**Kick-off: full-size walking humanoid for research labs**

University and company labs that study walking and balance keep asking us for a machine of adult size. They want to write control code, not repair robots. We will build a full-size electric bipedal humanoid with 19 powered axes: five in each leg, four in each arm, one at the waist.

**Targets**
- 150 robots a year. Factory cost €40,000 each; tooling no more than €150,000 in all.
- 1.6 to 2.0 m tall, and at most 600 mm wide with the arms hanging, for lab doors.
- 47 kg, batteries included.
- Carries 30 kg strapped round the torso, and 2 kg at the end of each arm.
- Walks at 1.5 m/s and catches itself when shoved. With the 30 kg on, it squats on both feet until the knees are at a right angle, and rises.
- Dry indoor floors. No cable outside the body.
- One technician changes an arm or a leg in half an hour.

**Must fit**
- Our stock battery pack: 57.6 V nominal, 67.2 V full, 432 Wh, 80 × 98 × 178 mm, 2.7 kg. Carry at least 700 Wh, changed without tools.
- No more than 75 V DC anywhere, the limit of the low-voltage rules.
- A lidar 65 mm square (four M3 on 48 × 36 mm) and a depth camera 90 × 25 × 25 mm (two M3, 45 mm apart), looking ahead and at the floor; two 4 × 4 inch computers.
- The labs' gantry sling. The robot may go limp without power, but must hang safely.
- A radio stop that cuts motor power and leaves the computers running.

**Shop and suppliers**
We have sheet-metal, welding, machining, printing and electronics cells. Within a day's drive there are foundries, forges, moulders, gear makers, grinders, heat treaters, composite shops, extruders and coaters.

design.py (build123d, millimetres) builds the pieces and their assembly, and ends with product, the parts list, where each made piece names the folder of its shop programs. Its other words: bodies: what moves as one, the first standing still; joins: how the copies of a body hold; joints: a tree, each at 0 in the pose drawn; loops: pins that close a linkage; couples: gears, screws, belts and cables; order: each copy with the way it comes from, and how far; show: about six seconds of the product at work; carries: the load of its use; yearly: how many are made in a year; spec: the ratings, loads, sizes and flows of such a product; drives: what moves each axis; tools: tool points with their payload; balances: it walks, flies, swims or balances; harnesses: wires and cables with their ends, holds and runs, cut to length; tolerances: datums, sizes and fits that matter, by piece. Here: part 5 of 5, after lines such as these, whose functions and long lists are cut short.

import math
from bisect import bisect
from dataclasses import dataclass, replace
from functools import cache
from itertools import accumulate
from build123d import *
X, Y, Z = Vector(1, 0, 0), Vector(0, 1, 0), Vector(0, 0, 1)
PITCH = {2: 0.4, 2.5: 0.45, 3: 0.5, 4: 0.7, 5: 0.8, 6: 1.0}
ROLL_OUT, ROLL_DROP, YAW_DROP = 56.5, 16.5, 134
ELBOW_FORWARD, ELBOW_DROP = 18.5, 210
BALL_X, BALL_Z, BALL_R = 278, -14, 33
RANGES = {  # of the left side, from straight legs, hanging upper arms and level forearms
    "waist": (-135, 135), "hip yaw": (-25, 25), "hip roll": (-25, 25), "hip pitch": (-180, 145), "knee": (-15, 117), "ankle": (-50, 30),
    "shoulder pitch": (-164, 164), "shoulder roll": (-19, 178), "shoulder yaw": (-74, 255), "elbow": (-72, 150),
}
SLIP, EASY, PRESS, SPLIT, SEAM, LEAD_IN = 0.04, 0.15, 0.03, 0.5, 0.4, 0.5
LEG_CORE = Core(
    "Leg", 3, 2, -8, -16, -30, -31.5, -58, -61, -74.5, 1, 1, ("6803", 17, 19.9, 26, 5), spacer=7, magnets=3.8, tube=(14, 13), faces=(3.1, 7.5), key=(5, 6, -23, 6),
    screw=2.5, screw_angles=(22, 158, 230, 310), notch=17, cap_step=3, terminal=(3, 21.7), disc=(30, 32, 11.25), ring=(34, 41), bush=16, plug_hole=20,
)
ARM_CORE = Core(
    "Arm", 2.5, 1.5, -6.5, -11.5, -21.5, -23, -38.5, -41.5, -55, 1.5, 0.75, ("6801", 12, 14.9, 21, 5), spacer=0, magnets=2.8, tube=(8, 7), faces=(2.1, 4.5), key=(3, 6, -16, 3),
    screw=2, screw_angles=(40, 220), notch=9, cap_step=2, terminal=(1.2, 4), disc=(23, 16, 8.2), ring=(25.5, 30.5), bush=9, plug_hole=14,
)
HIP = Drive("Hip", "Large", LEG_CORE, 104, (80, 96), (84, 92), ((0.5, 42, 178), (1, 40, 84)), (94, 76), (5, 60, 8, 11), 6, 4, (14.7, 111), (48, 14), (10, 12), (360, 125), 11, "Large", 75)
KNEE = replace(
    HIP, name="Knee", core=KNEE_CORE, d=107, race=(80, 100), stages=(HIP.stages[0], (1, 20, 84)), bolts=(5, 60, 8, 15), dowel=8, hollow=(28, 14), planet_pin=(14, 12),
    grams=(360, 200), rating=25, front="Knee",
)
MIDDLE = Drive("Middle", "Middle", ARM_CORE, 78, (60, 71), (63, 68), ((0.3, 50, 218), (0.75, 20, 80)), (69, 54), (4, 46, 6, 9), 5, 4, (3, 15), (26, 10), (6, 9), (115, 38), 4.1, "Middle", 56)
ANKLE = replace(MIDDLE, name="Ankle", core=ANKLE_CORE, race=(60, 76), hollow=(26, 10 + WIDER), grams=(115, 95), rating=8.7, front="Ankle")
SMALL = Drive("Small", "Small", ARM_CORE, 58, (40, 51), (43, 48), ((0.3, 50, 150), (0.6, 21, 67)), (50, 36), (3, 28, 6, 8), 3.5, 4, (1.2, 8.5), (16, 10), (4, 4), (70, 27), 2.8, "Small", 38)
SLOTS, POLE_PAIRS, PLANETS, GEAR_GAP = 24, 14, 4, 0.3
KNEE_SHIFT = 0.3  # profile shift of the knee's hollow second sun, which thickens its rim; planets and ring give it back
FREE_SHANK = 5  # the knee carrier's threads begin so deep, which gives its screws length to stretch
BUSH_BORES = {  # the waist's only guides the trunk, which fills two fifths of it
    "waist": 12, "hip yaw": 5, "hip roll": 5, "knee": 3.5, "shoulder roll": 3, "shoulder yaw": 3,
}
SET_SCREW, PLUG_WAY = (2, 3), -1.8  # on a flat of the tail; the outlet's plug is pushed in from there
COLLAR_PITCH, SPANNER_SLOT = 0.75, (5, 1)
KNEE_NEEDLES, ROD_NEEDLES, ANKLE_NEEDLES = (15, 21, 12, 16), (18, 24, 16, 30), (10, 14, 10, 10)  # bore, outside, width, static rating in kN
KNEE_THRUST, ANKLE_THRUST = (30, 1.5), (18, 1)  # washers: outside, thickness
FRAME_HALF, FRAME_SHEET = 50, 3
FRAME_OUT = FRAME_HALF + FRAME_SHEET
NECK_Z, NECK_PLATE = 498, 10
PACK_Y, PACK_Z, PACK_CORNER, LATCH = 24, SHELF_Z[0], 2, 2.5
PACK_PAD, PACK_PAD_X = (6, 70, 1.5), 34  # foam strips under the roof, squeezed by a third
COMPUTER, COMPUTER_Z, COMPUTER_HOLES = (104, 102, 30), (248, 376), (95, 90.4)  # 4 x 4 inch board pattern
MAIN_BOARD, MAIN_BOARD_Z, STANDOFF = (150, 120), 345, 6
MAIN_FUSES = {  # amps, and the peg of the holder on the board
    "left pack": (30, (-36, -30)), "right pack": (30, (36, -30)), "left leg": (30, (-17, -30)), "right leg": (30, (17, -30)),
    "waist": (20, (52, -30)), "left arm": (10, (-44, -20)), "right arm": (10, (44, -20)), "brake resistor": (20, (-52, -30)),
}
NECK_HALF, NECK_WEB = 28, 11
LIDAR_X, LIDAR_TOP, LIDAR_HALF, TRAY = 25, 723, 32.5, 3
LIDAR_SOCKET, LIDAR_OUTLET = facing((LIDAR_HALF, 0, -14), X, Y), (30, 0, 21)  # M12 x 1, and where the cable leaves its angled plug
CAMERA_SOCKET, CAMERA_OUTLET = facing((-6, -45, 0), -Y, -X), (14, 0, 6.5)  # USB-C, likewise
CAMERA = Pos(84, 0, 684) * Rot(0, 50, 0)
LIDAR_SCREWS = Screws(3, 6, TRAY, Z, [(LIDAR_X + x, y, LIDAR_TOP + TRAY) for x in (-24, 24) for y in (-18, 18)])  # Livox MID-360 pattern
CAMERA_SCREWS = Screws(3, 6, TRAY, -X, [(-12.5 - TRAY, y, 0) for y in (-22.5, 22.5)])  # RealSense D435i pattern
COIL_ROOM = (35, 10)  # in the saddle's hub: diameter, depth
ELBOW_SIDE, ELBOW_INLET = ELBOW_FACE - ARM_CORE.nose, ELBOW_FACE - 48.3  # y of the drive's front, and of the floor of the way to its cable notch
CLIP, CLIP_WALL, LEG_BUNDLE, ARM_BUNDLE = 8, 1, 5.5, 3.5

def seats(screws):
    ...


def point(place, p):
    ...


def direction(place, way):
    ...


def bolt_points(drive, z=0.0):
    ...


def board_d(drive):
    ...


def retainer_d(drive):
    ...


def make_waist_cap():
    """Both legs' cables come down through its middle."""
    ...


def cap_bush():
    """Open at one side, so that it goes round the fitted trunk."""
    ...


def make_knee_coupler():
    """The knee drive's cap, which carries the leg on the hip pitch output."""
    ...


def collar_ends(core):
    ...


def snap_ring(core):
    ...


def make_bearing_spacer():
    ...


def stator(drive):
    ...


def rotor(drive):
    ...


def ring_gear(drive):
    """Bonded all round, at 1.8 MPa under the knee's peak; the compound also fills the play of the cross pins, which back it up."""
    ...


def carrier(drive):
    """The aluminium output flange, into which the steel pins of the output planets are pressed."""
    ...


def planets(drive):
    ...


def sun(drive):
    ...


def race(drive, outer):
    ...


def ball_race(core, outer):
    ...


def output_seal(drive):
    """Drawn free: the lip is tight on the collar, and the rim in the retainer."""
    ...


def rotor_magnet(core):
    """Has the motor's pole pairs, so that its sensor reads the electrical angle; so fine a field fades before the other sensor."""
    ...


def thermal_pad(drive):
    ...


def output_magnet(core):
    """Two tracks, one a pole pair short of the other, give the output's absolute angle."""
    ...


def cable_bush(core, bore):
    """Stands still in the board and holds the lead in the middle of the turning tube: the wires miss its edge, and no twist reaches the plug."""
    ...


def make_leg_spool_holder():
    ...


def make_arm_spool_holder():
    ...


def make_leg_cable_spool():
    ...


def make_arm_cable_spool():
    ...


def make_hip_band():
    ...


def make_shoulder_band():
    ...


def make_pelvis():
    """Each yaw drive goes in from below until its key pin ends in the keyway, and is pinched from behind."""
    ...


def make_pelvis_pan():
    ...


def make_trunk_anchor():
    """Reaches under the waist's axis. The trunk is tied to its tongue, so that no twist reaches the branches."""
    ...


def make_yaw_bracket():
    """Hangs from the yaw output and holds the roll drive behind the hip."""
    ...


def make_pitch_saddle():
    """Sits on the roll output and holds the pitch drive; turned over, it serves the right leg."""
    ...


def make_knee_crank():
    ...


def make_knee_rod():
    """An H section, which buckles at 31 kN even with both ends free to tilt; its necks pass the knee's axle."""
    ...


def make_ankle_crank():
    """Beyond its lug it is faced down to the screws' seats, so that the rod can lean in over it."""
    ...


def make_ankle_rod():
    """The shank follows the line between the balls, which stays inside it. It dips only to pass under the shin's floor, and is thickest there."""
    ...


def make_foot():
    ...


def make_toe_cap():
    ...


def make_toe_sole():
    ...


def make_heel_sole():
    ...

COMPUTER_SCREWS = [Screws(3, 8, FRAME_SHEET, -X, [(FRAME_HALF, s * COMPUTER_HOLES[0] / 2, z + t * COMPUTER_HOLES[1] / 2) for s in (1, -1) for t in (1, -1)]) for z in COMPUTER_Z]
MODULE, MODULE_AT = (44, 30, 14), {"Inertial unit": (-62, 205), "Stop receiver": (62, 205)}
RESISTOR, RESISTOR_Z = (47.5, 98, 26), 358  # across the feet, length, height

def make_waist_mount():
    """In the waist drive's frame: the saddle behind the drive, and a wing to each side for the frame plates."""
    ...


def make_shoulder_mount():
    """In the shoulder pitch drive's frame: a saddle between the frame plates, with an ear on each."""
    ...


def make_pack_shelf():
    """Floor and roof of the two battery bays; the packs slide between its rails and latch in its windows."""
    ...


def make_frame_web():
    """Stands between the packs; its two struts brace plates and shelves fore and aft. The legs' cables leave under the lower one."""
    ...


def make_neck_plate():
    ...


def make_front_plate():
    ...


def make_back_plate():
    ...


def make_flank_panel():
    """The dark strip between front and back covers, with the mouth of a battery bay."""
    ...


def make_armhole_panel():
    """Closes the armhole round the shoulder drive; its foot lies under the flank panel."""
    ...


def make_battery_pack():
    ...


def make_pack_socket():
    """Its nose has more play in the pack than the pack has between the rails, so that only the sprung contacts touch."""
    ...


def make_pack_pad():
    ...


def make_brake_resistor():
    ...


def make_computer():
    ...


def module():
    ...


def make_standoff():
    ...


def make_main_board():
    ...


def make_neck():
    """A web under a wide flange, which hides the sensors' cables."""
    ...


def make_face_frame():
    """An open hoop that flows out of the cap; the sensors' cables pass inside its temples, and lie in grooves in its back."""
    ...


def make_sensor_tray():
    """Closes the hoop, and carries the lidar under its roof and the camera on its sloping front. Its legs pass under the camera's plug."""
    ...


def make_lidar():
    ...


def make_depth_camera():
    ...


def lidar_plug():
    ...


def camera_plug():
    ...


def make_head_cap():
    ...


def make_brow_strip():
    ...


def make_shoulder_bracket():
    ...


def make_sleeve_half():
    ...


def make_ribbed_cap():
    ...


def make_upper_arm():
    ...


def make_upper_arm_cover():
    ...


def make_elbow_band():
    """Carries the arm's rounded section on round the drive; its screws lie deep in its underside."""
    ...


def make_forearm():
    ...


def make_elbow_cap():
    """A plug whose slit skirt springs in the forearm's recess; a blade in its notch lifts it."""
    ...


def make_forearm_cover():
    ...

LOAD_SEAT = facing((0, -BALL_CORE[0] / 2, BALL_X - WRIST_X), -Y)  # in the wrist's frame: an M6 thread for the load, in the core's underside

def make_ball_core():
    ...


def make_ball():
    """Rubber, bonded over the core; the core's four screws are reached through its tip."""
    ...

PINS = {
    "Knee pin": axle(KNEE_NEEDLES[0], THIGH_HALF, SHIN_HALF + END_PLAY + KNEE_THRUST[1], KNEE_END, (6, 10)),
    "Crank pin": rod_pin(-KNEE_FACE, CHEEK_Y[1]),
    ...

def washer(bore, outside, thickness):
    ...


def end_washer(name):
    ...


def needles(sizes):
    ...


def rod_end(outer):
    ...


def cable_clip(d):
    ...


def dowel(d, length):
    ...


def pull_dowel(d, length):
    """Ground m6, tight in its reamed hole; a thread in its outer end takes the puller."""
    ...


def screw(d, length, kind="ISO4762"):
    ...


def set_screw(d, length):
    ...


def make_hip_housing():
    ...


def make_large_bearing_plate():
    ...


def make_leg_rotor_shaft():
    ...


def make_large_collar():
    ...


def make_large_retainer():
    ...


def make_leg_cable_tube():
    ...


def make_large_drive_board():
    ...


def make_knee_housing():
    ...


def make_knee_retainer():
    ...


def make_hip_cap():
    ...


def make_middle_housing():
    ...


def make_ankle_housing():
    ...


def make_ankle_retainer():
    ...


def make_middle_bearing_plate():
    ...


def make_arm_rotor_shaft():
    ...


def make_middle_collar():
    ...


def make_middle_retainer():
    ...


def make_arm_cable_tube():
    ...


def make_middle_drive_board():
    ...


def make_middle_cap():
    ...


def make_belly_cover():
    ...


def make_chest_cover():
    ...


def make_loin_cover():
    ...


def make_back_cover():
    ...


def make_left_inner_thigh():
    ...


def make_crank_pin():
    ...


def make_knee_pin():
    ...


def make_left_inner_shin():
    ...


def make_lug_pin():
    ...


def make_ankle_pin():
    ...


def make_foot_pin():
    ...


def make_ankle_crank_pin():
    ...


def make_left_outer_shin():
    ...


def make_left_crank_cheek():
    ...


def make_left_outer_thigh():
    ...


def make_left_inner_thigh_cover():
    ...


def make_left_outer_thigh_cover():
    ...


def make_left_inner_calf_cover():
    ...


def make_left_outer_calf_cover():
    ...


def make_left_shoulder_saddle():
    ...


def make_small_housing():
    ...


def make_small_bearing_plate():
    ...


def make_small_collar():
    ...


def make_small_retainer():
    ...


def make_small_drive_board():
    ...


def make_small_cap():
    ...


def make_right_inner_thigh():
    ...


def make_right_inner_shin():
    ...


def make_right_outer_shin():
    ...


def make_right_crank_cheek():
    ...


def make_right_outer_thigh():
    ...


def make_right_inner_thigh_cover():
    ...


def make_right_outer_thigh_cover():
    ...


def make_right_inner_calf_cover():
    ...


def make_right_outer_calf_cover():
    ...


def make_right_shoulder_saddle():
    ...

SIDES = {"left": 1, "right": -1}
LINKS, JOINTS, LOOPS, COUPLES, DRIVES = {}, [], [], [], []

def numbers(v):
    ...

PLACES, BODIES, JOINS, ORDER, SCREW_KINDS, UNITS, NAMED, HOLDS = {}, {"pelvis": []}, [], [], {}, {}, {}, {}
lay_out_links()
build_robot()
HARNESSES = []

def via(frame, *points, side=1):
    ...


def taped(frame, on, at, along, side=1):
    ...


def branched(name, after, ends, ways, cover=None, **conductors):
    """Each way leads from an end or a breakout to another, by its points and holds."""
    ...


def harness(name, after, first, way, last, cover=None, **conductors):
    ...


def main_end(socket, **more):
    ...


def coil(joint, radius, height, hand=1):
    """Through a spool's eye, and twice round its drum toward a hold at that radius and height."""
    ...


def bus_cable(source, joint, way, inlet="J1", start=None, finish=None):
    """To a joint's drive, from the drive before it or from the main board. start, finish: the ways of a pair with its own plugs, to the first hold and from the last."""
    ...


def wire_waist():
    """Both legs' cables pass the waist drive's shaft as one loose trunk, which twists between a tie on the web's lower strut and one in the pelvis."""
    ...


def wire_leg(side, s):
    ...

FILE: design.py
def wire_arm(side, s):
    torso, (shoulder, bracket, arm) = LINKS["torso"], (LINKS[f"{side} {link}"] for link in ("shoulder", "sleeve", "upper arm"))
    bus_cable(f"{side} arm", f"{side} shoulder pitch", [
        *via(torso, (-63, 100, 322), (-45, 116, 322), (-16, 124, 334), side=s), *via(UNITS[f"{side} shoulder pitch"]["case"].frame, (56, 0, -47.2), (40, 0, -47.2)),
    ])
    bus_cable(f"{side} shoulder pitch", f"{side} shoulder roll", [
        *coil(f"{side} shoulder pitch", 13, COIL_ROOM[1] - 3, s), *HOLDS[NAMED[f"{side} shoulder roll saddle"]],
        *via(shoulder, (-9, -5, 7), (-14, -0.5, 2), (-21, 3, 1), (-28, 2.5, -5), (-30.7, 7, -14), (-31, 17, -ROLL_DROP), side=s),
    ])
    bus_cable(f"{side} shoulder roll", f"{side} shoulder yaw", [
        *via(bracket, (26, 0, -2.5), (29.5, 0, -16)), *HOLDS[NAMED[f"{side} shoulder yaw saddle"]], *via(bracket, (28, 0, -86.5)),
    ])
    bus_cable(f"{side} shoulder yaw", f"{side} elbow", [
        *via(arm, (0, 0, -30), (8, 0, -80)), *HOLDS[NAMED[f"{side} elbow saddle"]], *via(arm, (12, -8, -148), (17, -16, -170), (ELBOW_FORWARD, ELBOW_INLET + 2.3, -183)),
    ])


def unit_end(on, by, at, out, row, **more):
    frame = LINKS["torso"]
    return {"on": on, "by": by, "at": numbers(point(frame, at)), "out": numbers(direction(frame, out)), "row": numbers(direction(frame, row)), **more}


def straight_wires(gauge, amps, *nets):
    return [[net, f"a.{k}", f"b.{k}", f"AWG{gauge} {colour} silicone", amps] for k, (net, colour) in enumerate(nets, 1)]


def from_head(s):
    """Down a groove of the face frame, under the neck's flange, and through the neck plate."""
    torso = LINKS["torso"]
    return [
        taped(torso, "Face frame-1", (71.6, 58, 648), -Z, s), *via(torso, (71, 55.5, 616), side=s),
        taped(torso, "Face frame-1", (71.6, 47, 592), (0, -1, -2.3), s), *via(torso, (64, 37, 572), (57, 22, 564), (44, 14, 573), side=s),
        taped(torso, "Neck-1", (28, NECK_WEB + 2.3, 572), (-1, 0, -1.2), s), *via(torso, (22, 20, 545), (32, 32, 515), side=s),
    ]


def wire_torso():
    torso, frame, front = LINKS["torso"], NAMED["frame"], NAMED["front plate"]
    bus_cable("waist", "waist", [
        *via(torso, (-62, -48, 252), (-58, -35, 222)), *HOLDS["Back plate-1"][2:], *via(torso, (-65, -6, 86), (-63, -1, 71), (-50, 0, 66.7)),
    ], start=[*via(torso, (-60, -94, 306), (-56, -90, 280)), taped(torso, "Back plate-1", (-FRAME_OUT - 1.1, -60, 250), (0, 1, -1)), *via(torso, (-56, -39, 220))])
    for k, (side, s) in enumerate(SIDES.items(), 1):
        socket = unit_end(f"Pack socket-{k}", "lead", (0, s * (PACK_Y - 6), PACK_Z + 26), Z, X, pitch=6)
        way = [*via(torso, (-3, 16, 155), side=s), taped(torso, "Frame web-1", (-19, 8.7, 195), (-1, 0, 2), s), *via(torso, (-36, 19, 222), (-54, 24, 238), (-64, 35, 256), side=s)]
        harness(f"{side} pack", frame, socket, way, main_end(f"{side} pack"), wires=straight_wires(12, 30, ("GND", "black"), (f"PACK{k}", "red")))
    for piece, plug, way, nets in (
        ("Inertial unit", "JST GH 4", [(-61, -72, 250), (-62, -92, 285), (-62.7, -88, 301)], [("+3V3", "red"), ("GND", "black"), ("IMU_SCL", "yellow"), ("IMU_SDA", "green")]),
        ("Stop receiver", "JST GH 5", [(-62, 59, 252)], [("+12V", "red"), ("GND", "black"), ("RADIO", "white"), ("STOP_OUT", "orange"), ("STOP_IN", "blue")]),
    ):
        y, z = MODULE_AT[piece]
        socket = unit_end(f"{piece}-1", plug, (-FRAME_OUT - 8, y, z + MODULE[1] / 2), Z, Y)
        harness(piece.lower(), frame, socket, via(torso, *way), main_end(piece.lower()), wires=straight_wires(28, 0.1, *nets))
    tails = unit_end("Brake resistor-1", "lead", (12 - FRAME_HALF, 0, RESISTOR_Z - RESISTOR[1] / 2), -Z, Y, pitch=6)
    way = [*via(torso, (-41, 14, 291)), taped(torso, "Back plate-1", (3.3 - FRAME_HALF, 60, 294), Y), *via(torso, (-43, 104, 299), (-53, 116, 301), (-64, 104, 302.5))]
    harness("brake resistor", frame, tails, way, main_end("brake resistor"), wires=straight_wires(14, MAIN_FUSES["brake resistor"][0], ("BRAKE", "white"), ("BRAKE_FEED", "red")))
    tails = unit_end("Brake resistor-1", "lead", (12 - FRAME_HALF, 8, RESISTOR_Z + RESISTOR[1] / 2), Z, Y, pitch=3)
    way = via(torso, (-38, 20, 420), (-46, 44, 422), (-59, 50, 419))
    harness("thermal switch", frame, tails, way, main_end("thermal switch"), wires=straight_wires(28, 0.1, ("STOP_IN", "blue"), ("RUN", "white")))

    x, half = FRAME_OUT + 10, COMPUTER[0] / 2
    low, high = COMPUTER_Z
    for k, z, s in ((1, low + 30, 1), (2, high + 30, -1)):
        way = via(torso, (-63, 32, 424), (-48, 32, 432), (-20, 40, 420), (20, 72, z + 12), (48, 84, z), (61, 77, z), side=s)
        if k == 1:
            way[2] = taped(torso, "Back plate-1", (2.2 - FRAME_HALF, 46, 350), -Z)
        socket = unit_end(f"Computer-{k}", "Micro-Fit 2x1", (x, s * half, z), Y * s, Z)
        harness(f"computer {k}", front, main_end(f"computer {k}"), way, socket, "twisted", wires=straight_wires(20, 3, (f"+12V_{k}", "red"), ("GND", "black")))
    way = via(torso, (-61, 16, 418), (-45, 14, 424), (-10, -10, 380), (20, -70, 300), (46, -96, 283), (61, -88, low + 32))
    cores = [["USB_DM", "1", "2", "white", 0.1], ["USB_DP", "2", "3", "green", 0.1], ["GND", "3", "4", "black", 0.1]]
    harness("control link", front, main_end("usb"), way, unit_end("Computer-1", "USB-A", (x, -half, low + 32), -Y, Z), cables=[{"kind": "3x0.08 screened cable", "d": 2.6, "from": "a", "to": "b", "cores": cores}])
    jacks = [unit_end(f"Computer-{k}", "RJ45", (x + 1, half, z - 25), Y, Z) for k, z in enumerate(COMPUTER_Z, 1)]
    harness("network", front, jacks[0], via(torso, (x + 1, 98, low - 10), (x + 3, 106, 290), (x + 1, 98, high - 40)), jacks[1], cables=[{"kind": "Cat6", "d": 3.6, "from": "a", "to": "b"}])

    camera = unit_end("Depth camera-1", "USB-C", point(CAMERA * CAMERA_SOCKET, CAMERA_OUTLET), direction(CAMERA, -X), Y, drawn="Camera plug-1")
    way = [*via(torso, (59, -52.5, 705), (48, -55, 696), (53, -57, 682), (66, -57, 672)), *from_head(-1), *via(torso, (35, -32, 485), (42, -30, 462), (60, -36, 448), (x + 4, -75, 432), (x + 2, -100, 400), (x, -90, high + 2))]
    harness("camera", front, camera, way, unit_end("Computer-2", "USB-C", (x, -half, high), -Y, Z), cables=[{"kind": "USB cable", "d": 3, "from": "a", "to": "b", "amps": 0.7}])
    lidar = unit_end("Lidar-1", "M12 12", point(Pos(LIDAR_X, 0, LIDAR_TOP) * LIDAR_SOCKET, LIDAR_OUTLET), Y, X, drawn="Lidar plug-1")
    split = taped(torso, "Neck plate-1", (35, 26.3, NECK_Z - NECK_PLATE / 2), -Z)
    ends = {"a": lidar, "b": unit_end("Computer-2", "RJ45", (x + 1, half, high + 25), Y, Z), "c": main_end("lidar")}
    ways = [
        ["a", *via(torso, (76, 48, 705), (71, 55.5, 688)), *from_head(1), split],
        [split, *via(torso, (42, 32, 456), (60, 38, 448), (x + 2, 76, 442), (x, 96, 422), (x, 88, high + 26)), "b"],
        [split, *via(torso, (20, 20, 450), (-45, -12, 432), (-62, -15, 420)), "c"],
    ]
    supply = [[net, f"c.{k}", f"a.{k}", f"AWG22 {colour} PTFE", 1.2] for k, net, colour in ((1, "+12V_3", "red"), (2, "GND", "black"))]
    branched("lidar", front, ends, ways, wires=supply, cables=[{"kind": "black Cat6", "d": 3.2, "from": "a", "to": "b"}])


def wire_robot():
    wire_torso()
    wire_waist()
    for side, s in SIDES.items():
        wire_leg(side, s)
        wire_arm(side, s)


wire_robot()

# ================================================================ bill of materials
DARK, GREY, LIGHT, BLACK = "#3a3b3e", "#535457", "#77797c", "#161618"
MADE = [
    ("aluminium 7075-T6", f"{GREY} anodised", [
        "Pelvis", "Yaw bracket", "Pitch saddle", "Hip band", "Knee coupler", "Ankle rod", "Foot", "Waist mount", "Shoulder mount",
        "Left shoulder saddle", "Right shoulder saddle", "Shoulder band", "Shoulder bracket", "Sleeve half", "Upper arm", "Elbow band", "Forearm",
        *[f"{drive.name} housing" for drive in (HIP, KNEE, MIDDLE, SMALL)]]),
    ("aluminium 7075-T6", f"{LIGHT} anodised", [f"{side} {half} {link}" for side in ("Left", "Right") for half in ("inner", "outer") for link in ("thigh", "shin")]),
    ("aluminium 7075-T6", "aluminium", [f"{size} {piece}" for size in ("Large", "Middle", "Small") for piece in ("retainer", "collar")]),
    ("aluminium 6061-T6", f"{GREY} anodised", ["Hip cap", "Waist cap", "Middle cap", "Small cap", "Neck"]),
    ("aluminium 6061-T6", f"{DARK} anodised", ["Face frame"]),
    ("aluminium 6061-T6", f"{BLACK} anodised", ["Pack shelf", "Frame web", "Neck plate", "Pelvis pan"]),
    ("aluminium 7075-T6", f"{BLACK} anodised", ["Front plate", "Back plate"]),
    ("aluminium 6061-T6", "aluminium", ["Large bearing plate", "Middle bearing plate", "Small bearing plate", "Ball core"]),
    ("alloy steel 42CrMo4", "blackened steel", ["Knee crank", "Left crank cheek", "Right crank cheek", "Knee rod", "Ankle crank", "Leg rotor shaft", "Arm rotor shaft"]),
    ("bearing steel 100Cr6", "steel", ["Knee pin", "Crank pin", "Lug pin", "Ankle pin", "Foot pin", "Ankle crank pin"]),
    ("stainless steel 304", "stainless steel", ["Leg cable tube", "Arm cable tube"]),
    ("PA12", f"{GREY} paint", [
        "Ribbed cap", "Upper arm cover", "Forearm cover", "Elbow cap",
        *[f"{side} {half} calf cover" for side in ("Left", "Right") for half in ("inner", "outer")]]),
    ("PC-ABS", f"{GREY} paint", [
        "Chest cover", "Belly cover", "Back cover", "Loin cover",
        *[f"{side} {half} thigh cover" for side in ("Left", "Right") for half in ("inner", "outer")]]),
    ("PA12", f"{DARK} paint", ["Head cap", "Toe cap"]),
    ("PA12", f"{BLACK} paint", ["Flank panel", "Armhole panel", "Sensor tray"]),
    ("resin", "#d8432c plastic", ["Brow strip"]),
    ("rubber NR", "black rubber", ["Toe sole", "Heel sole"]),
    ("rubber NR", "#4a4b4e rubber", ["Ball"]),
    ("FR4", "green plastic", ["Large drive board", "Middle drive board", "Small drive board", "Main board"]),
    ("aluminium 7075-T6", f"{GREY} anodised", ["Ankle housing"]),
    ("aluminium 7075-T6", "aluminium", ["Knee retainer", "Ankle retainer", "Bearing spacer", "Leg spool holder", "Arm spool holder"]),
    ("PA12", "white plastic", ["Leg cable spool", "Arm cable spool", "Trunk anchor"]),
]


def thread(d, start, end, male=False, pitch=None):
    return {"male": male, "d": d, "pitch": pitch or PITCH[d], "from": numbers(start), "to": numbers(end)}


def threads_of(screws, place=Location()):
    return [thread(screws.d, point(place * seat, Z * -screws.grip), point(place * seat, Z * (-screws.length - 1))) for seat in seats(screws)]


def bought(name, material, finish, grams=None, threads=None):
    return {"bought": name, "material": material, "finish": finish, **({"grams": grams} if grams else {}), **({"threads": threads} if threads else {})}


def collar_thread(drive, male):
    low, high = collar_ends(drive.core)
    return thread(drive.nut, Z * (high - SPANNER_SLOT[1] * (not male)), Z * (low + 0.3 * (not male)), male, COLLAR_PITCH)


def drive_pieces(drive):
    core, (bore, outside), grams = drive.core, drive.race, drive.grams
    motor = f"frameless inner-rotor motor {drive.stator[0]} x {core.plate_bottom - core.floor - 1:g}, 60 V, {drive.motor[0]} N m peak at {drive.motor[1]} A, with thermistor"
    teeth = " and ".join(f"{sun}/{ring} teeth module {module}" for module, sun, ring in drive.stages) + (f", its sun shifted +{KNEE_SHIFT}" if drive is KNEE else "")
    gears = f"two-stage planetary reducer set {drive.ratio:g}:1, {drive.gear_seat} x {-core.gear_bottom:g} mm, hollow sun, case-hardened, {teeth}"
    rollers = f"full-complement crossed roller bearing {bore} x {outside} x {core.race_top - core.race_bottom:g}, static rating {drive.rating} kN"
    holes = [thread(drive.bolts[0], Vector(p) - Z * FREE_SHANK * (drive is KNEE), Vector(p) - Z * drive.bolts[3]) for p in bolt_points(drive)]
    return {
        f"{drive.size} stator": bought(motor, "electrical steel M270-35A", "copper", grams[0]),
        f"{drive.size} rotor": bought(motor, "steel", "steel"),
        f"{drive.name} ring gear": bought(gears, "steel", "blackened steel"),
        f"{drive.name} carrier": bought(gears, "aluminium 7075-T6", "aluminium", threads=[*holes, collar_thread(drive, male=True)]),
        f"{drive.name} planets": bought(gears, "steel", "steel"),
        f"{drive.name} sun": bought(gears, "steel", "steel"),
        f"{drive.front} output bearing outer ring": bought(rollers, "steel", "steel", round(0.55 * grams[1])),
        f"{drive.front} output bearing inner ring": bought(rollers, "steel", "steel", round(0.45 * grams[1])),
        f"{drive.size} output seal": bought(f"lip seal {drive.seal[0]} x {drive.seal[1]} NBR", "rubber NBR", "black rubber", 2),
        f"{drive.size} thermal pad": bought(f"self-adhesive insulating thermal pad 0.4 mm, die-cut {board_d(drive)} mm", "silicone", "grey rubber", 3),
        f"{core.name} rotor encoder ring": bought(f"encoder magnet ring {core.ring[0]} x {core.ring[1]}, NdFeB, {POLE_PAIRS} pole pairs", "NdFeB", "black plastic", round(core.ring[1] ** 2 / 170)),
        f"{core.name} output encoder ring": bought(f"two-track nonius encoder magnet disc {core.tube[0]} x {core.disc[0]}, {core.disc[1]} pole pairs, steel-backed", "ferrite", "black plastic", round(core.disc[0] / 4)),
        f"Snap ring {core.bearing[3]}": bought(f"flat-wire internal snap ring for a {core.bearing[3]} mm bore", "spring steel", "blackened steel"),
        **{f"Bearing {core.bearing[0]} {ring} ring": {"bought": f"BEARING {core.bearing[0]}"} for ring in ("inner", "outer")},
    }

def pieces():
    listed = {name: {"folder": name.lower().replace(" ", "_"), "material": material, "finish": finish} for material, finish, names in MADE for name in names}
    for drive in (KNEE, HIP, ANKLE, MIDDLE, SMALL):
        listed.update(drive_pieces(drive))
        core = drive.core
        for name, male in ((f"{drive.name} housing", False), (f"{drive.front} retainer", True)):
            listed[name]["threads"] = [thread(retainer_d(drive), Z * (-core.nose - SPANNER_SLOT[1]), Z * (core.race_top + 1.5 * core.pitch), male, core.pitch)]
        listed[f"{drive.size} collar"]["threads"] = [collar_thread(drive, male=False)]
    listed["Ball core"]["threads"] = [thread(6, point(LOAD_SEAT, Z * 0), point(LOAD_SEAT, Z * -12))]
    # Cap screws are class 12.9; they, the retainers and the collars are set with locking compound, which no join names
    for name, screws in SCREW_KINDS.items():
        listed[name] = {"bought": f"{screws.kind} {name.split()[-1]}", "finish": "blackened steel"}
        if screws.kind in ("ISO7380", "DIN7984"):
            listed[name] |= {"material": "steel", "threads": [thread(screws.d, Z * 0, Z * -screws.length, male=True)]}
    listed.update({name: {"bought": f"ISO2338 {name.split()[-1]}"} for name in PLACES if name.startswith("Dowel")})
    listed.update({name: {"bought": f"hardened dowel pin m6 with pulling thread, {name.split()[-1]}", "material": "steel", "finish": "steel"} for name in PLACES if name.startswith("Pull dowel")})
    for name, sizes, grams in (("Knee bearing", KNEE_NEEDLES, 13), ("Rod bearing", ROD_NEEDLES, 20), ("Ankle bearing", ANKLE_NEEDLES, 7)):
        listed[name] = bought("full-complement drawn-cup needle bearing {} x {} x {}, greased, static rating {} kN".format(*sizes), "steel", "steel", grams)
    listed["Set screw M{}x{}".format(*SET_SCREW)] = {"bought": "ISO4026 M{}x{}".format(*SET_SCREW), "finish": "blackened steel"}
    for joint, bore, (outside, thickness) in (("Knee", KNEE_NEEDLES[0], KNEE_THRUST), ("Ankle", ANKLE_NEEDLES[0], ANKLE_THRUST)):
        listed[f"{joint} thrust washer"] = bought(f"self-lubricating polymer thrust washer {bore} x {outside} x {thickness}", "acetal (POM)", "black plastic", 1)
        listed[f"{joint} end washer"] = bought(f"large washer ISO 7093 for M{PINS[f'{joint} pin'].thread[0]}", "steel", "blackened steel", round(outside ** 2 / 350, 1))
    listed.update({name: bought(f"rubber grommet, hole x bore {name.split()[-1]}", "rubber NBR", "black rubber", 0.3) for name in PLACES if name.startswith("Cable bush")})
    listed.update({f"Cable clip {d}": bought(f"self-adhesive cable clip for {d} mm", "PA6", "black plastic", 0.3) for d in (LEG_BUNDLE, ARM_BUNDLE)})
    return listed | {
        **{f"Cable bush {size}": bought(f"smooth nylon bushing, hole x bore {size}", "PA6", "black plastic", 0.3) for size in ("18x15", "16x12")},
        "Rod end outer ring": bought("spherical plain bearing GE8", "steel", "steel", 3),
        "Rod end ball": bought("spherical plain bearing GE8", "steel", "steel", 4),
        "Battery pack": bought("lithium-ion battery pack 16S2P 57.6 V 7.5 Ah, 30 A, 60 A peak, 20 A peak charge, with on/off button, protection board and thermistor", "PC-ABS V0", "#161618 plastic", 2700),
        "Pack socket": bought("blind-mate battery socket 100 V 60 A with leads", "PBT-GF30", "black plastic", 30),
        "Pack pad": bought("self-adhesive polyurethane foam strip {} x {} x {}".format(*PACK_PAD), "foam", "black rubber", 0.3),
        "Brake resistor": bought("aluminium-housed resistor 1.2 ohm 150 W, 3.7 kJ in a second, with leads and a thermal switch that opens at 100 C", "aluminium", "aluminium", 180),
        "Computer": bought("x86 computer 4 x 4 inch, 12 V 28 W, with heat sink and blower", "aluminium", "black plastic", 420, threads_of(COMPUTER_SCREWS[0], Pos(-FRAME_OUT, 0, -COMPUTER_Z[0]))),
        "Lidar": bought("lidar Livox MID-360, 12 V 6.5 W", "aluminium", "#202226 plastic", 265, [
            *threads_of(LIDAR_SCREWS, Pos(-LIDAR_X, 0, -LIDAR_TOP)), thread(12, point(LIDAR_SOCKET, Z), point(LIDAR_SOCKET, Z * 8), True, 1)]),
        "Lidar plug": bought("angled M12 plug with coupling nut, 12 poles, of the lidar's split lead for power and Ethernet", "PA6", "black plastic", 18, [thread(12, Z, Z * 8, pitch=1)]),
        "Camera plug": bought("angled USB-C plug of the camera's lead", "PA6", "black plastic", 4),
        "Depth camera": bought("depth camera RealSense D435i, USB 5 V", "aluminium", "#202226 plastic", 72, threads_of(CAMERA_SCREWS)),
        "Inertial unit": bought("inertial measurement unit, 3.3 V, I2C", "aluminium", "aluminium", 25),
        "Stop receiver": bought("radio receiver for handset and remote stop, 12 V, fail-safe relay contact", "ABS", "black plastic", 25),
        "Standoff": bought("hexagon standoff M3 x 6, male-female", "brass", "brass", 1, [thread(3, Z * 0, Z * -FRAME_SHEET, True), thread(3, Z * STANDOFF, Z * 0.6)]),
    }


def posture(seconds, waist=0, **limbs):
    move = {"waist": waist}
    for name in list(RANGES)[1:]:
        angle = limbs.get(name.replace(" ", "_"), 0)
        both = angle if isinstance(angle, tuple) else (angle, -angle if name.endswith(("roll", "yaw")) else angle)
        move.update({f"{side} {name}": value for side, value in zip(SIDES, both)})
    return {"move": move, "seconds": seconds}


SHOW = [
    posture(0.7, 10, hip_pitch=(-45, 6), knee=(70, -4), ankle=(-20, -2), shoulder_pitch=(25, -35), shoulder_roll=8, elbow=(-25, -60)),
    posture(0.5, shoulder_roll=8, elbow=-40),
    posture(0.7, -10, hip_pitch=(6, -45), knee=(-4, 70), ankle=(-2, -20), shoulder_pitch=(-35, 25), shoulder_roll=8, elbow=(-60, -25)),
    posture(0.5, shoulder_roll=8, elbow=-40),
    posture(0.8, 20, hip_yaw=(20, 0), hip_roll=(14, 0), hip_pitch=(-25, 0), knee=(45, 0), ankle=(-20, 0), shoulder_roll=30, shoulder_yaw=30, elbow=-40),
    posture(0.8, -20, hip_yaw=(0, 16), hip_roll=(0, -16), hip_pitch=(0, -25), knee=(0, 45), ankle=(0, -20), shoulder_roll=30, shoulder_yaw=30, elbow=-40),
    posture(1.0, -45, shoulder_pitch=-55, shoulder_roll=5, shoulder_yaw=-25, elbow=-10),
    posture(1.2, 45, shoulder_pitch=-100, shoulder_roll=28, shoulder_yaw=-5, elbow=5),
    posture(1.0),
]


def copies(piece, shape):
    return [place * shape for place in PLACES[piece]]


if __name__ == "__main__":
    assembly = Compound(children=[
        *copies("Pelvis", make_pelvis()),  # Pelvis
        *copies("Hip housing", make_hip_housing()),  # Hip housing
        *copies("Large stator", stator(HIP)),  # Large stator
        *copies("Large bearing plate", make_large_bearing_plate()),  # Large bearing plate
        *copies("Bearing 6803 outer ring", ball_race(LEG_CORE, outer=True)),  # Bearing 6803 outer ring
        *copies("Bearing 6803 inner ring", ball_race(LEG_CORE, outer=False)),  # Bearing 6803 inner ring
        *copies("Bearing spacer", make_bearing_spacer()),  # Bearing spacer
        *copies("Snap ring 26", snap_ring(LEG_CORE)),  # Snap ring 26
        *copies("Leg rotor shaft", make_leg_rotor_shaft()),  # Leg rotor shaft
        *copies("Large rotor", rotor(HIP)),  # Large rotor
        *copies("Leg rotor encoder ring", rotor_magnet(LEG_CORE)),  # Leg rotor encoder ring
        *copies("Hip ring gear", ring_gear(HIP)),  # Hip ring gear
        *copies("Hip carrier", carrier(HIP)),  # Hip carrier
        *copies("Hip planets", planets(HIP)),  # Hip planets
        *copies("Hip sun", sun(HIP)),  # Hip sun
        *copies("Large output bearing outer ring", race(HIP, outer=True)),  # Large output bearing outer ring
        *copies("Large output bearing inner ring", race(HIP, outer=False)),  # Large output bearing inner ring
        *copies("Large collar", make_large_collar()),  # Large collar
        *copies("Large retainer", make_large_retainer()),  # Large retainer
        *copies("Large output seal", output_seal(HIP)),  # Large output seal
        *copies("Leg cable tube", make_leg_cable_tube()),  # Leg cable tube
        *copies("Leg output encoder ring", output_magnet(LEG_CORE)),  # Leg output encoder ring
        *copies("Large thermal pad", thermal_pad(HIP)),  # Large thermal pad
        *copies("Large drive board", make_large_drive_board()),  # Large drive board
        *copies("Cable bush 16x12", cable_bush(LEG_CORE, BUSH_BORES["waist"])),  # Cable bush 16x12
        *copies("Leg spool holder", make_leg_spool_holder()),  # Leg spool holder
        *copies("Arm spool holder", make_arm_spool_holder()),  # Arm spool holder
        *copies("Cable bush 16x5", cable_bush(LEG_CORE, BUSH_BORES["hip yaw"])),  # Cable bush 16x5
        *copies("Cable bush 16x3.5", cable_bush(LEG_CORE, BUSH_BORES["knee"])),  # Cable bush 16x3.5
        *copies("Leg cable spool", make_leg_cable_spool()),  # Leg cable spool
        *copies("Trunk anchor", make_trunk_anchor()),  # Trunk anchor
        *copies("Pelvis pan", make_pelvis_pan()),  # Pelvis pan
        *copies("Yaw bracket", make_yaw_bracket()),  # Yaw bracket
        *copies("Cable clip 5.5", cable_clip(LEG_BUNDLE)),  # Cable clip 5.5
        *copies("Hip band", make_hip_band()),  # Hip band
        *copies("Pitch saddle", make_pitch_saddle()),  # Pitch saddle
        *copies("Knee housing", make_knee_housing()),  # Knee housing
        *copies("Knee ring gear", ring_gear(KNEE)),  # Knee ring gear
        *copies("Knee carrier", carrier(KNEE)),  # Knee carrier
        *copies("Knee planets", planets(KNEE)),  # Knee planets
        *copies("Knee sun", sun(KNEE)),  # Knee sun
        *copies("Knee output bearing outer ring", race(KNEE, outer=True)),  # Knee output bearing outer ring
        *copies("Knee output bearing inner ring", race(KNEE, outer=False)),  # Knee output bearing inner ring
        *copies("Knee retainer", make_knee_retainer()),  # Knee retainer
        *copies("Knee coupler", make_knee_coupler()),  # Knee coupler
        *copies("Waist cap", make_waist_cap()),  # Waist cap
        *copies("Cable bush 18x15", cap_bush()),  # Cable bush 18x15
        *copies("Hip cap", make_hip_cap()),  # Hip cap
        *copies("Waist mount", make_waist_mount()),  # Waist mount
        *copies("Back plate", make_back_plate()),  # Back plate
        *copies("Standoff", make_standoff()),  # Standoff
        *copies("Main board", make_main_board()),  # Main board
        *copies("Inertial unit", module()),  # Inertial unit
        *copies("Stop receiver", module()),  # Stop receiver
        *copies("Brake resistor", make_brake_resistor()),  # Brake resistor
        *copies("Pack shelf", make_pack_shelf()),  # Pack shelf
        *copies("Pack socket", make_pack_socket()),  # Pack socket
        *copies("Frame web", make_frame_web()),  # Frame web
        *copies("Pack pad", make_pack_pad()),  # Pack pad
        *copies("Middle housing", make_middle_housing()),  # Middle housing
        *copies("Middle stator", stator(MIDDLE)),  # Middle stator
        *copies("Middle bearing plate", make_middle_bearing_plate()),  # Middle bearing plate
        *copies("Bearing 6801 outer ring", ball_race(ARM_CORE, outer=True)),  # Bearing 6801 outer ring
        *copies("Bearing 6801 inner ring", ball_race(ARM_CORE, outer=False)),  # Bearing 6801 inner ring
        *copies("Snap ring 21", snap_ring(ARM_CORE)),  # Snap ring 21
        *copies("Arm rotor shaft", make_arm_rotor_shaft()),  # Arm rotor shaft
        *copies("Middle rotor", rotor(MIDDLE)),  # Middle rotor
        *copies("Arm rotor encoder ring", rotor_magnet(ARM_CORE)),  # Arm rotor encoder ring
        *copies("Middle ring gear", ring_gear(MIDDLE)),  # Middle ring gear
        *copies("Middle carrier", carrier(MIDDLE)),  # Middle carrier
        *copies("Middle planets", planets(MIDDLE)),  # Middle planets
        *copies("Middle sun", sun(MIDDLE)),  # Middle sun
        *copies("Middle output bearing outer ring", race(MIDDLE, outer=True)),  # Middle output bearing outer ring
        *copies("Middle output bearing inner ring", race(MIDDLE, outer=False)),  # Middle output bearing inner ring
        *copies("Middle collar", make_middle_collar()),  # Middle collar
        *copies("Middle retainer", make_middle_retainer()),  # Middle retainer
        *copies("Middle output seal", output_seal(MIDDLE)),  # Middle output seal
        *copies("Arm cable tube", make_arm_cable_tube()),  # Arm cable tube
        *copies("Arm output encoder ring", output_magnet(ARM_CORE)),  # Arm output encoder ring
        *copies("Middle thermal pad", thermal_pad(MIDDLE)),  # Middle thermal pad
        *copies("Middle drive board", make_middle_drive_board()),  # Middle drive board
        *copies("Cable bush 9x3", cable_bush(ARM_CORE, BUSH_BORES["shoulder roll"])),  # Cable bush 9x3
        *copies("Arm cable spool", make_arm_cable_spool()),  # Arm cable spool
        *copies("Shoulder mount", make_shoulder_mount()),  # Shoulder mount
        *copies("Shoulder band", make_shoulder_band()),  # Shoulder band
        *copies("Middle cap", make_middle_cap()),  # Middle cap
        *copies("Neck plate", make_neck_plate()),  # Neck plate
        *copies("Neck", make_neck()),  # Neck
        *copies("Face frame", make_face_frame()),  # Face frame
        *copies("Sensor tray", make_sensor_tray()),  # Sensor tray
        *copies("Depth camera", make_depth_camera()),  # Depth camera
        *copies("Lidar", make_lidar()),  # Lidar
        *copies("Lidar plug", lidar_plug()),  # Lidar plug
        *copies("Camera plug", camera_plug()),  # Camera plug
        *copies("Front plate", make_front_plate()),  # Front plate
        *copies("Computer", make_computer()),  # Computer
        *copies("Armhole panel", make_armhole_panel()),  # Armhole panel
        *copies("Flank panel", make_flank_panel()),  # Flank panel
        *copies("Belly cover", make_belly_cover()),  # Belly cover
        *copies("Chest cover", make_chest_cover()),  # Chest cover
        *copies("Loin cover", make_loin_cover()),  # Loin cover
        *copies("Back cover", make_back_cover()),  # Back cover
        *copies("Head cap", make_head_cap()),  # Head cap
        *copies("Brow strip", make_brow_strip()),  # Brow strip
        *copies("Battery pack", make_battery_pack()),  # Battery pack
        *copies("Left inner thigh", make_left_inner_thigh()),  # Left inner thigh
        *copies("Cable clip 3.5", cable_clip(ARM_BUNDLE)),  # Cable clip 3.5
        *copies("Knee crank", make_knee_crank()),  # Knee crank
        *copies("Crank pin", make_crank_pin()),  # Crank pin
        *copies("Knee pin", make_knee_pin()),  # Knee pin
        *copies("Knee thrust washer", washer(KNEE_NEEDLES[0] + EASY, *KNEE_THRUST)),  # Knee thrust washer
        *copies("Knee end washer", end_washer("Knee pin")),  # Knee end washer
        *copies("Left inner shin", make_left_inner_shin()),  # Left inner shin
        *copies("Knee bearing", needles(KNEE_NEEDLES)),  # Knee bearing
        *copies("Ankle housing", make_ankle_housing()),  # Ankle housing
        *copies("Ankle ring gear", ring_gear(ANKLE)),  # Ankle ring gear
        *copies("Ankle carrier", carrier(ANKLE)),  # Ankle carrier
        *copies("Ankle planets", planets(ANKLE)),  # Ankle planets
        *copies("Ankle sun", sun(ANKLE)),  # Ankle sun
        *copies("Ankle output bearing outer ring", race(ANKLE, outer=True)),  # Ankle output bearing outer ring
        *copies("Ankle output bearing inner ring", race(ANKLE, outer=False)),  # Ankle output bearing inner ring
        *copies("Ankle retainer", make_ankle_retainer()),  # Ankle retainer
        *copies("Ankle crank", make_ankle_crank()),  # Ankle crank
        *copies("Lug pin", make_lug_pin()),  # Lug pin
        *copies("Ankle pin", make_ankle_pin()),  # Ankle pin
        *copies("Ankle thrust washer", washer(ANKLE_NEEDLES[0] + EASY, *ANKLE_THRUST)),  # Ankle thrust washer
        *copies("Ankle end washer", end_washer("Ankle pin")),  # Ankle end washer
        *copies("Foot", make_foot()),  # Foot
        *copies("Toe cap", make_toe_cap()),  # Toe cap
        *copies("Toe sole", make_toe_sole()),  # Toe sole
        *copies("Heel sole", make_heel_sole()),  # Heel sole
        *copies("Ankle bearing", needles(ANKLE_NEEDLES)),  # Ankle bearing
        *copies("Ankle rod", make_ankle_rod()),  # Ankle rod
        *copies("Rod end outer ring", rod_end(outer=True)),  # Rod end outer ring
        *copies("Rod end ball", rod_end(outer=False)),  # Rod end ball
        *copies("Foot pin", make_foot_pin()),  # Foot pin
        *copies("Ankle crank pin", make_ankle_crank_pin()),  # Ankle crank pin
        *copies("Knee rod", make_knee_rod()),  # Knee rod
        *copies("Rod bearing", needles(ROD_NEEDLES)),  # Rod bearing
        *copies("Left outer shin", make_left_outer_shin()),  # Left outer shin
        *copies("Left crank cheek", make_left_crank_cheek()),  # Left crank cheek
        *copies("Left outer thigh", make_left_outer_thigh()),  # Left outer thigh
        *copies("Left inner thigh cover", make_left_inner_thigh_cover()),  # Left inner thigh cover
        *copies("Left outer thigh cover", make_left_outer_thigh_cover()),  # Left outer thigh cover
        *copies("Left inner calf cover", make_left_inner_calf_cover()),  # Left inner calf cover
        *copies("Left outer calf cover", make_left_outer_calf_cover()),  # Left outer calf cover
        *copies("Left shoulder saddle", make_left_shoulder_saddle()),  # Left shoulder saddle
        *copies("Shoulder bracket", make_shoulder_bracket()),  # Shoulder bracket
        *copies("Small housing", make_small_housing()),  # Small housing
        *copies("Small stator", stator(SMALL)),  # Small stator
        *copies("Small bearing plate", make_small_bearing_plate()),  # Small bearing plate
        *copies("Small rotor", rotor(SMALL)),  # Small rotor
        *copies("Small ring gear", ring_gear(SMALL)),  # Small ring gear
        *copies("Small carrier", carrier(SMALL)),  # Small carrier
        *copies("Small planets", planets(SMALL)),  # Small planets
        *copies("Small sun", sun(SMALL)),  # Small sun
        *copies("Small output bearing outer ring", race(SMALL, outer=True)),  # Small output bearing outer ring
        *copies("Small output bearing inner ring", race(SMALL, outer=False)),  # Small output bearing inner ring
        *copies("Small collar", make_small_collar()),  # Small collar
        *copies("Small retainer", make_small_retainer()),  # Small retainer
        *copies("Small output seal", output_seal(SMALL)),  # Small output seal
        *copies("Small thermal pad", thermal_pad(SMALL)),  # Small thermal pad
        *copies("Small drive board", make_small_drive_board()),  # Small drive board
        *copies("Small cap", make_small_cap()),  # Small cap
        *copies("Sleeve half", make_sleeve_half()),  # Sleeve half
        *copies("Ribbed cap", make_ribbed_cap()),  # Ribbed cap
        *copies("Upper arm", make_upper_arm()),  # Upper arm
        *copies("Elbow band", make_elbow_band()),  # Elbow band
        *copies("Upper arm cover", make_upper_arm_cover()),  # Upper arm cover
        *copies("Forearm", make_forearm()),  # Forearm
        *copies("Forearm cover", make_forearm_cover()),  # Forearm cover
        *copies("Elbow cap", make_elbow_cap()),  # Elbow cap
        *copies("Ball core", make_ball_core()),  # Ball core
        *copies("Ball", make_ball()),  # Ball
        *copies("Right inner thigh", make_right_inner_thigh()),  # Right inner thigh
        *copies("Right inner shin", make_right_inner_shin()),  # Right inner shin
        *copies("Right outer shin", make_right_outer_shin()),  # Right outer shin
        *copies("Right crank cheek", make_right_crank_cheek()),  # Right crank cheek
        *copies("Right outer thigh", make_right_outer_thigh()),  # Right outer thigh
        *copies("Right inner thigh cover", make_right_inner_thigh_cover()),  # Right inner thigh cover
        *copies("Right outer thigh cover", make_right_outer_thigh_cover()),  # Right outer thigh cover
        *copies("Right inner calf cover", make_right_inner_calf_cover()),  # Right inner calf cover
        *copies("Right outer calf cover", make_right_outer_calf_cover()),  # Right outer calf cover
        *copies("Right shoulder saddle", make_right_shoulder_saddle()),  # Right shoulder saddle
        *copies("Dowel 3x10", dowel(3, 10)),  # Dowel 3x10
        *copies("Dowel 5x12", dowel(5, 12)),  # Dowel 5x12
        *copies("Dowel 8x16", dowel(8, 16)),  # Dowel 8x16
        *copies("Dowel 8x24", dowel(8, 24)),  # Dowel 8x24
        *copies("Pull dowel 3x6", pull_dowel(3, 6)),  # Pull dowel 3x6
        *copies("Pull dowel 3x8", pull_dowel(3, 8)),  # Pull dowel 3x8
        *copies("Pull dowel 5x6", pull_dowel(5, 6)),  # Pull dowel 5x6
        *copies("Pull dowel 5x8", pull_dowel(5, 8)),  # Pull dowel 5x8
        *copies("Button screw M4x8", screw(4, 8, "ISO7380")),  # Button screw M4x8
        *copies("Button screw M6x10", screw(6, 10, "ISO7380")),  # Button screw M6x10
        *copies("Low head screw M5x16", screw(5, 16, "DIN7984")),  # Low head screw M5x16
        *copies("Plastics screw 2.9x13", screw(2.9, 13, "TAPPING")),  # Plastics screw 2.9x13
        *copies("Plastics screw 2.9x9.5", screw(2.9, 9.5, "TAPPING")),  # Plastics screw 2.9x9.5
        *copies("Screw M2.5x10", screw(2.5, 10)),  # Screw M2.5x10
        *copies("Screw M2.5x16", screw(2.5, 16)),  # Screw M2.5x16
        *copies("Screw M2.5x5", screw(2.5, 5)),  # Screw M2.5x5
        *copies("Screw M2.5x8", screw(2.5, 8)),  # Screw M2.5x8
        *copies("Screw M2x16", screw(2, 16)),  # Screw M2x16
        *copies("Screw M2x5", screw(2, 5)),  # Screw M2x5
        *copies("Screw M2x10", screw(2, 10)),  # Screw M2x10
        *copies("Screw M3x10", screw(3, 10)),  # Screw M3x10
        *copies("Screw M3x12", screw(3, 12)),  # Screw M3x12
        *copies("Screw M3x16", screw(3, 16)),  # Screw M3x16
        *copies("Screw M3x20", screw(3, 20)),  # Screw M3x20
        *copies("Screw M3x30", screw(3, 30)),  # Screw M3x30
        *copies("Screw M3x6", screw(3, 6)),  # Screw M3x6
        *copies("Screw M3x8", screw(3, 8)),  # Screw M3x8
        *copies("Screw M4x10", screw(4, 10)),  # Screw M4x10
        *copies("Screw M4x12", screw(4, 12)),  # Screw M4x12
        *copies("Screw M4x16", screw(4, 16)),  # Screw M4x16
        *copies("Screw M4x20", screw(4, 20)),  # Screw M4x20
        *copies("Screw M5x12", screw(5, 12)),  # Screw M5x12
        *copies("Screw M5x14", screw(5, 14)),  # Screw M5x14
        *copies("Screw M5x16", screw(5, 16)),  # Screw M5x16
        *copies("Screw M5x20", screw(5, 20)),  # Screw M5x20
        *copies("Screw M5x40", screw(5, 40)),  # Screw M5x40
        *copies("Set screw M2x3", set_screw(*SET_SCREW)),  # Set screw M2x3
    ])

product = {
    "name": "Full-size bipedal humanoid robot, 19 axes",
    "yearly": 150,
    "pieces": pieces(),
    "bodies": BODIES,
    "joins": JOINS,
    "joints": JOINTS,
    "loops": LOOPS,
    "couples": COUPLES,
    "drives": DRIVES,
    "carries": [{"on": ["Front plate-1", "Back plate-1"], "newtons": 300}],
    "tools": [{"on": f"Ball-{k}", "at": numbers(point(LINKS[f"{side} forearm"], (BALL_X, 0, BALL_Z))), "payload_kg": 2} for k, side in enumerate(SIDES, 1)],
    "balances": True,
    # The knee housing's dowels carry the hip's torque: their holes are finish-reamed through the screwed pair, which is marked and kept together
    "tolerances": {"together": [["Knee housing", mate] for mate in ("Knee coupler", "Left inner thigh", "Right inner thigh")]},
    "harnesses": HARNESSES,
    "order": ORDER,
    "show": SHOW,
    "spec": {"grams": 47000, "volts": 57.6},
}
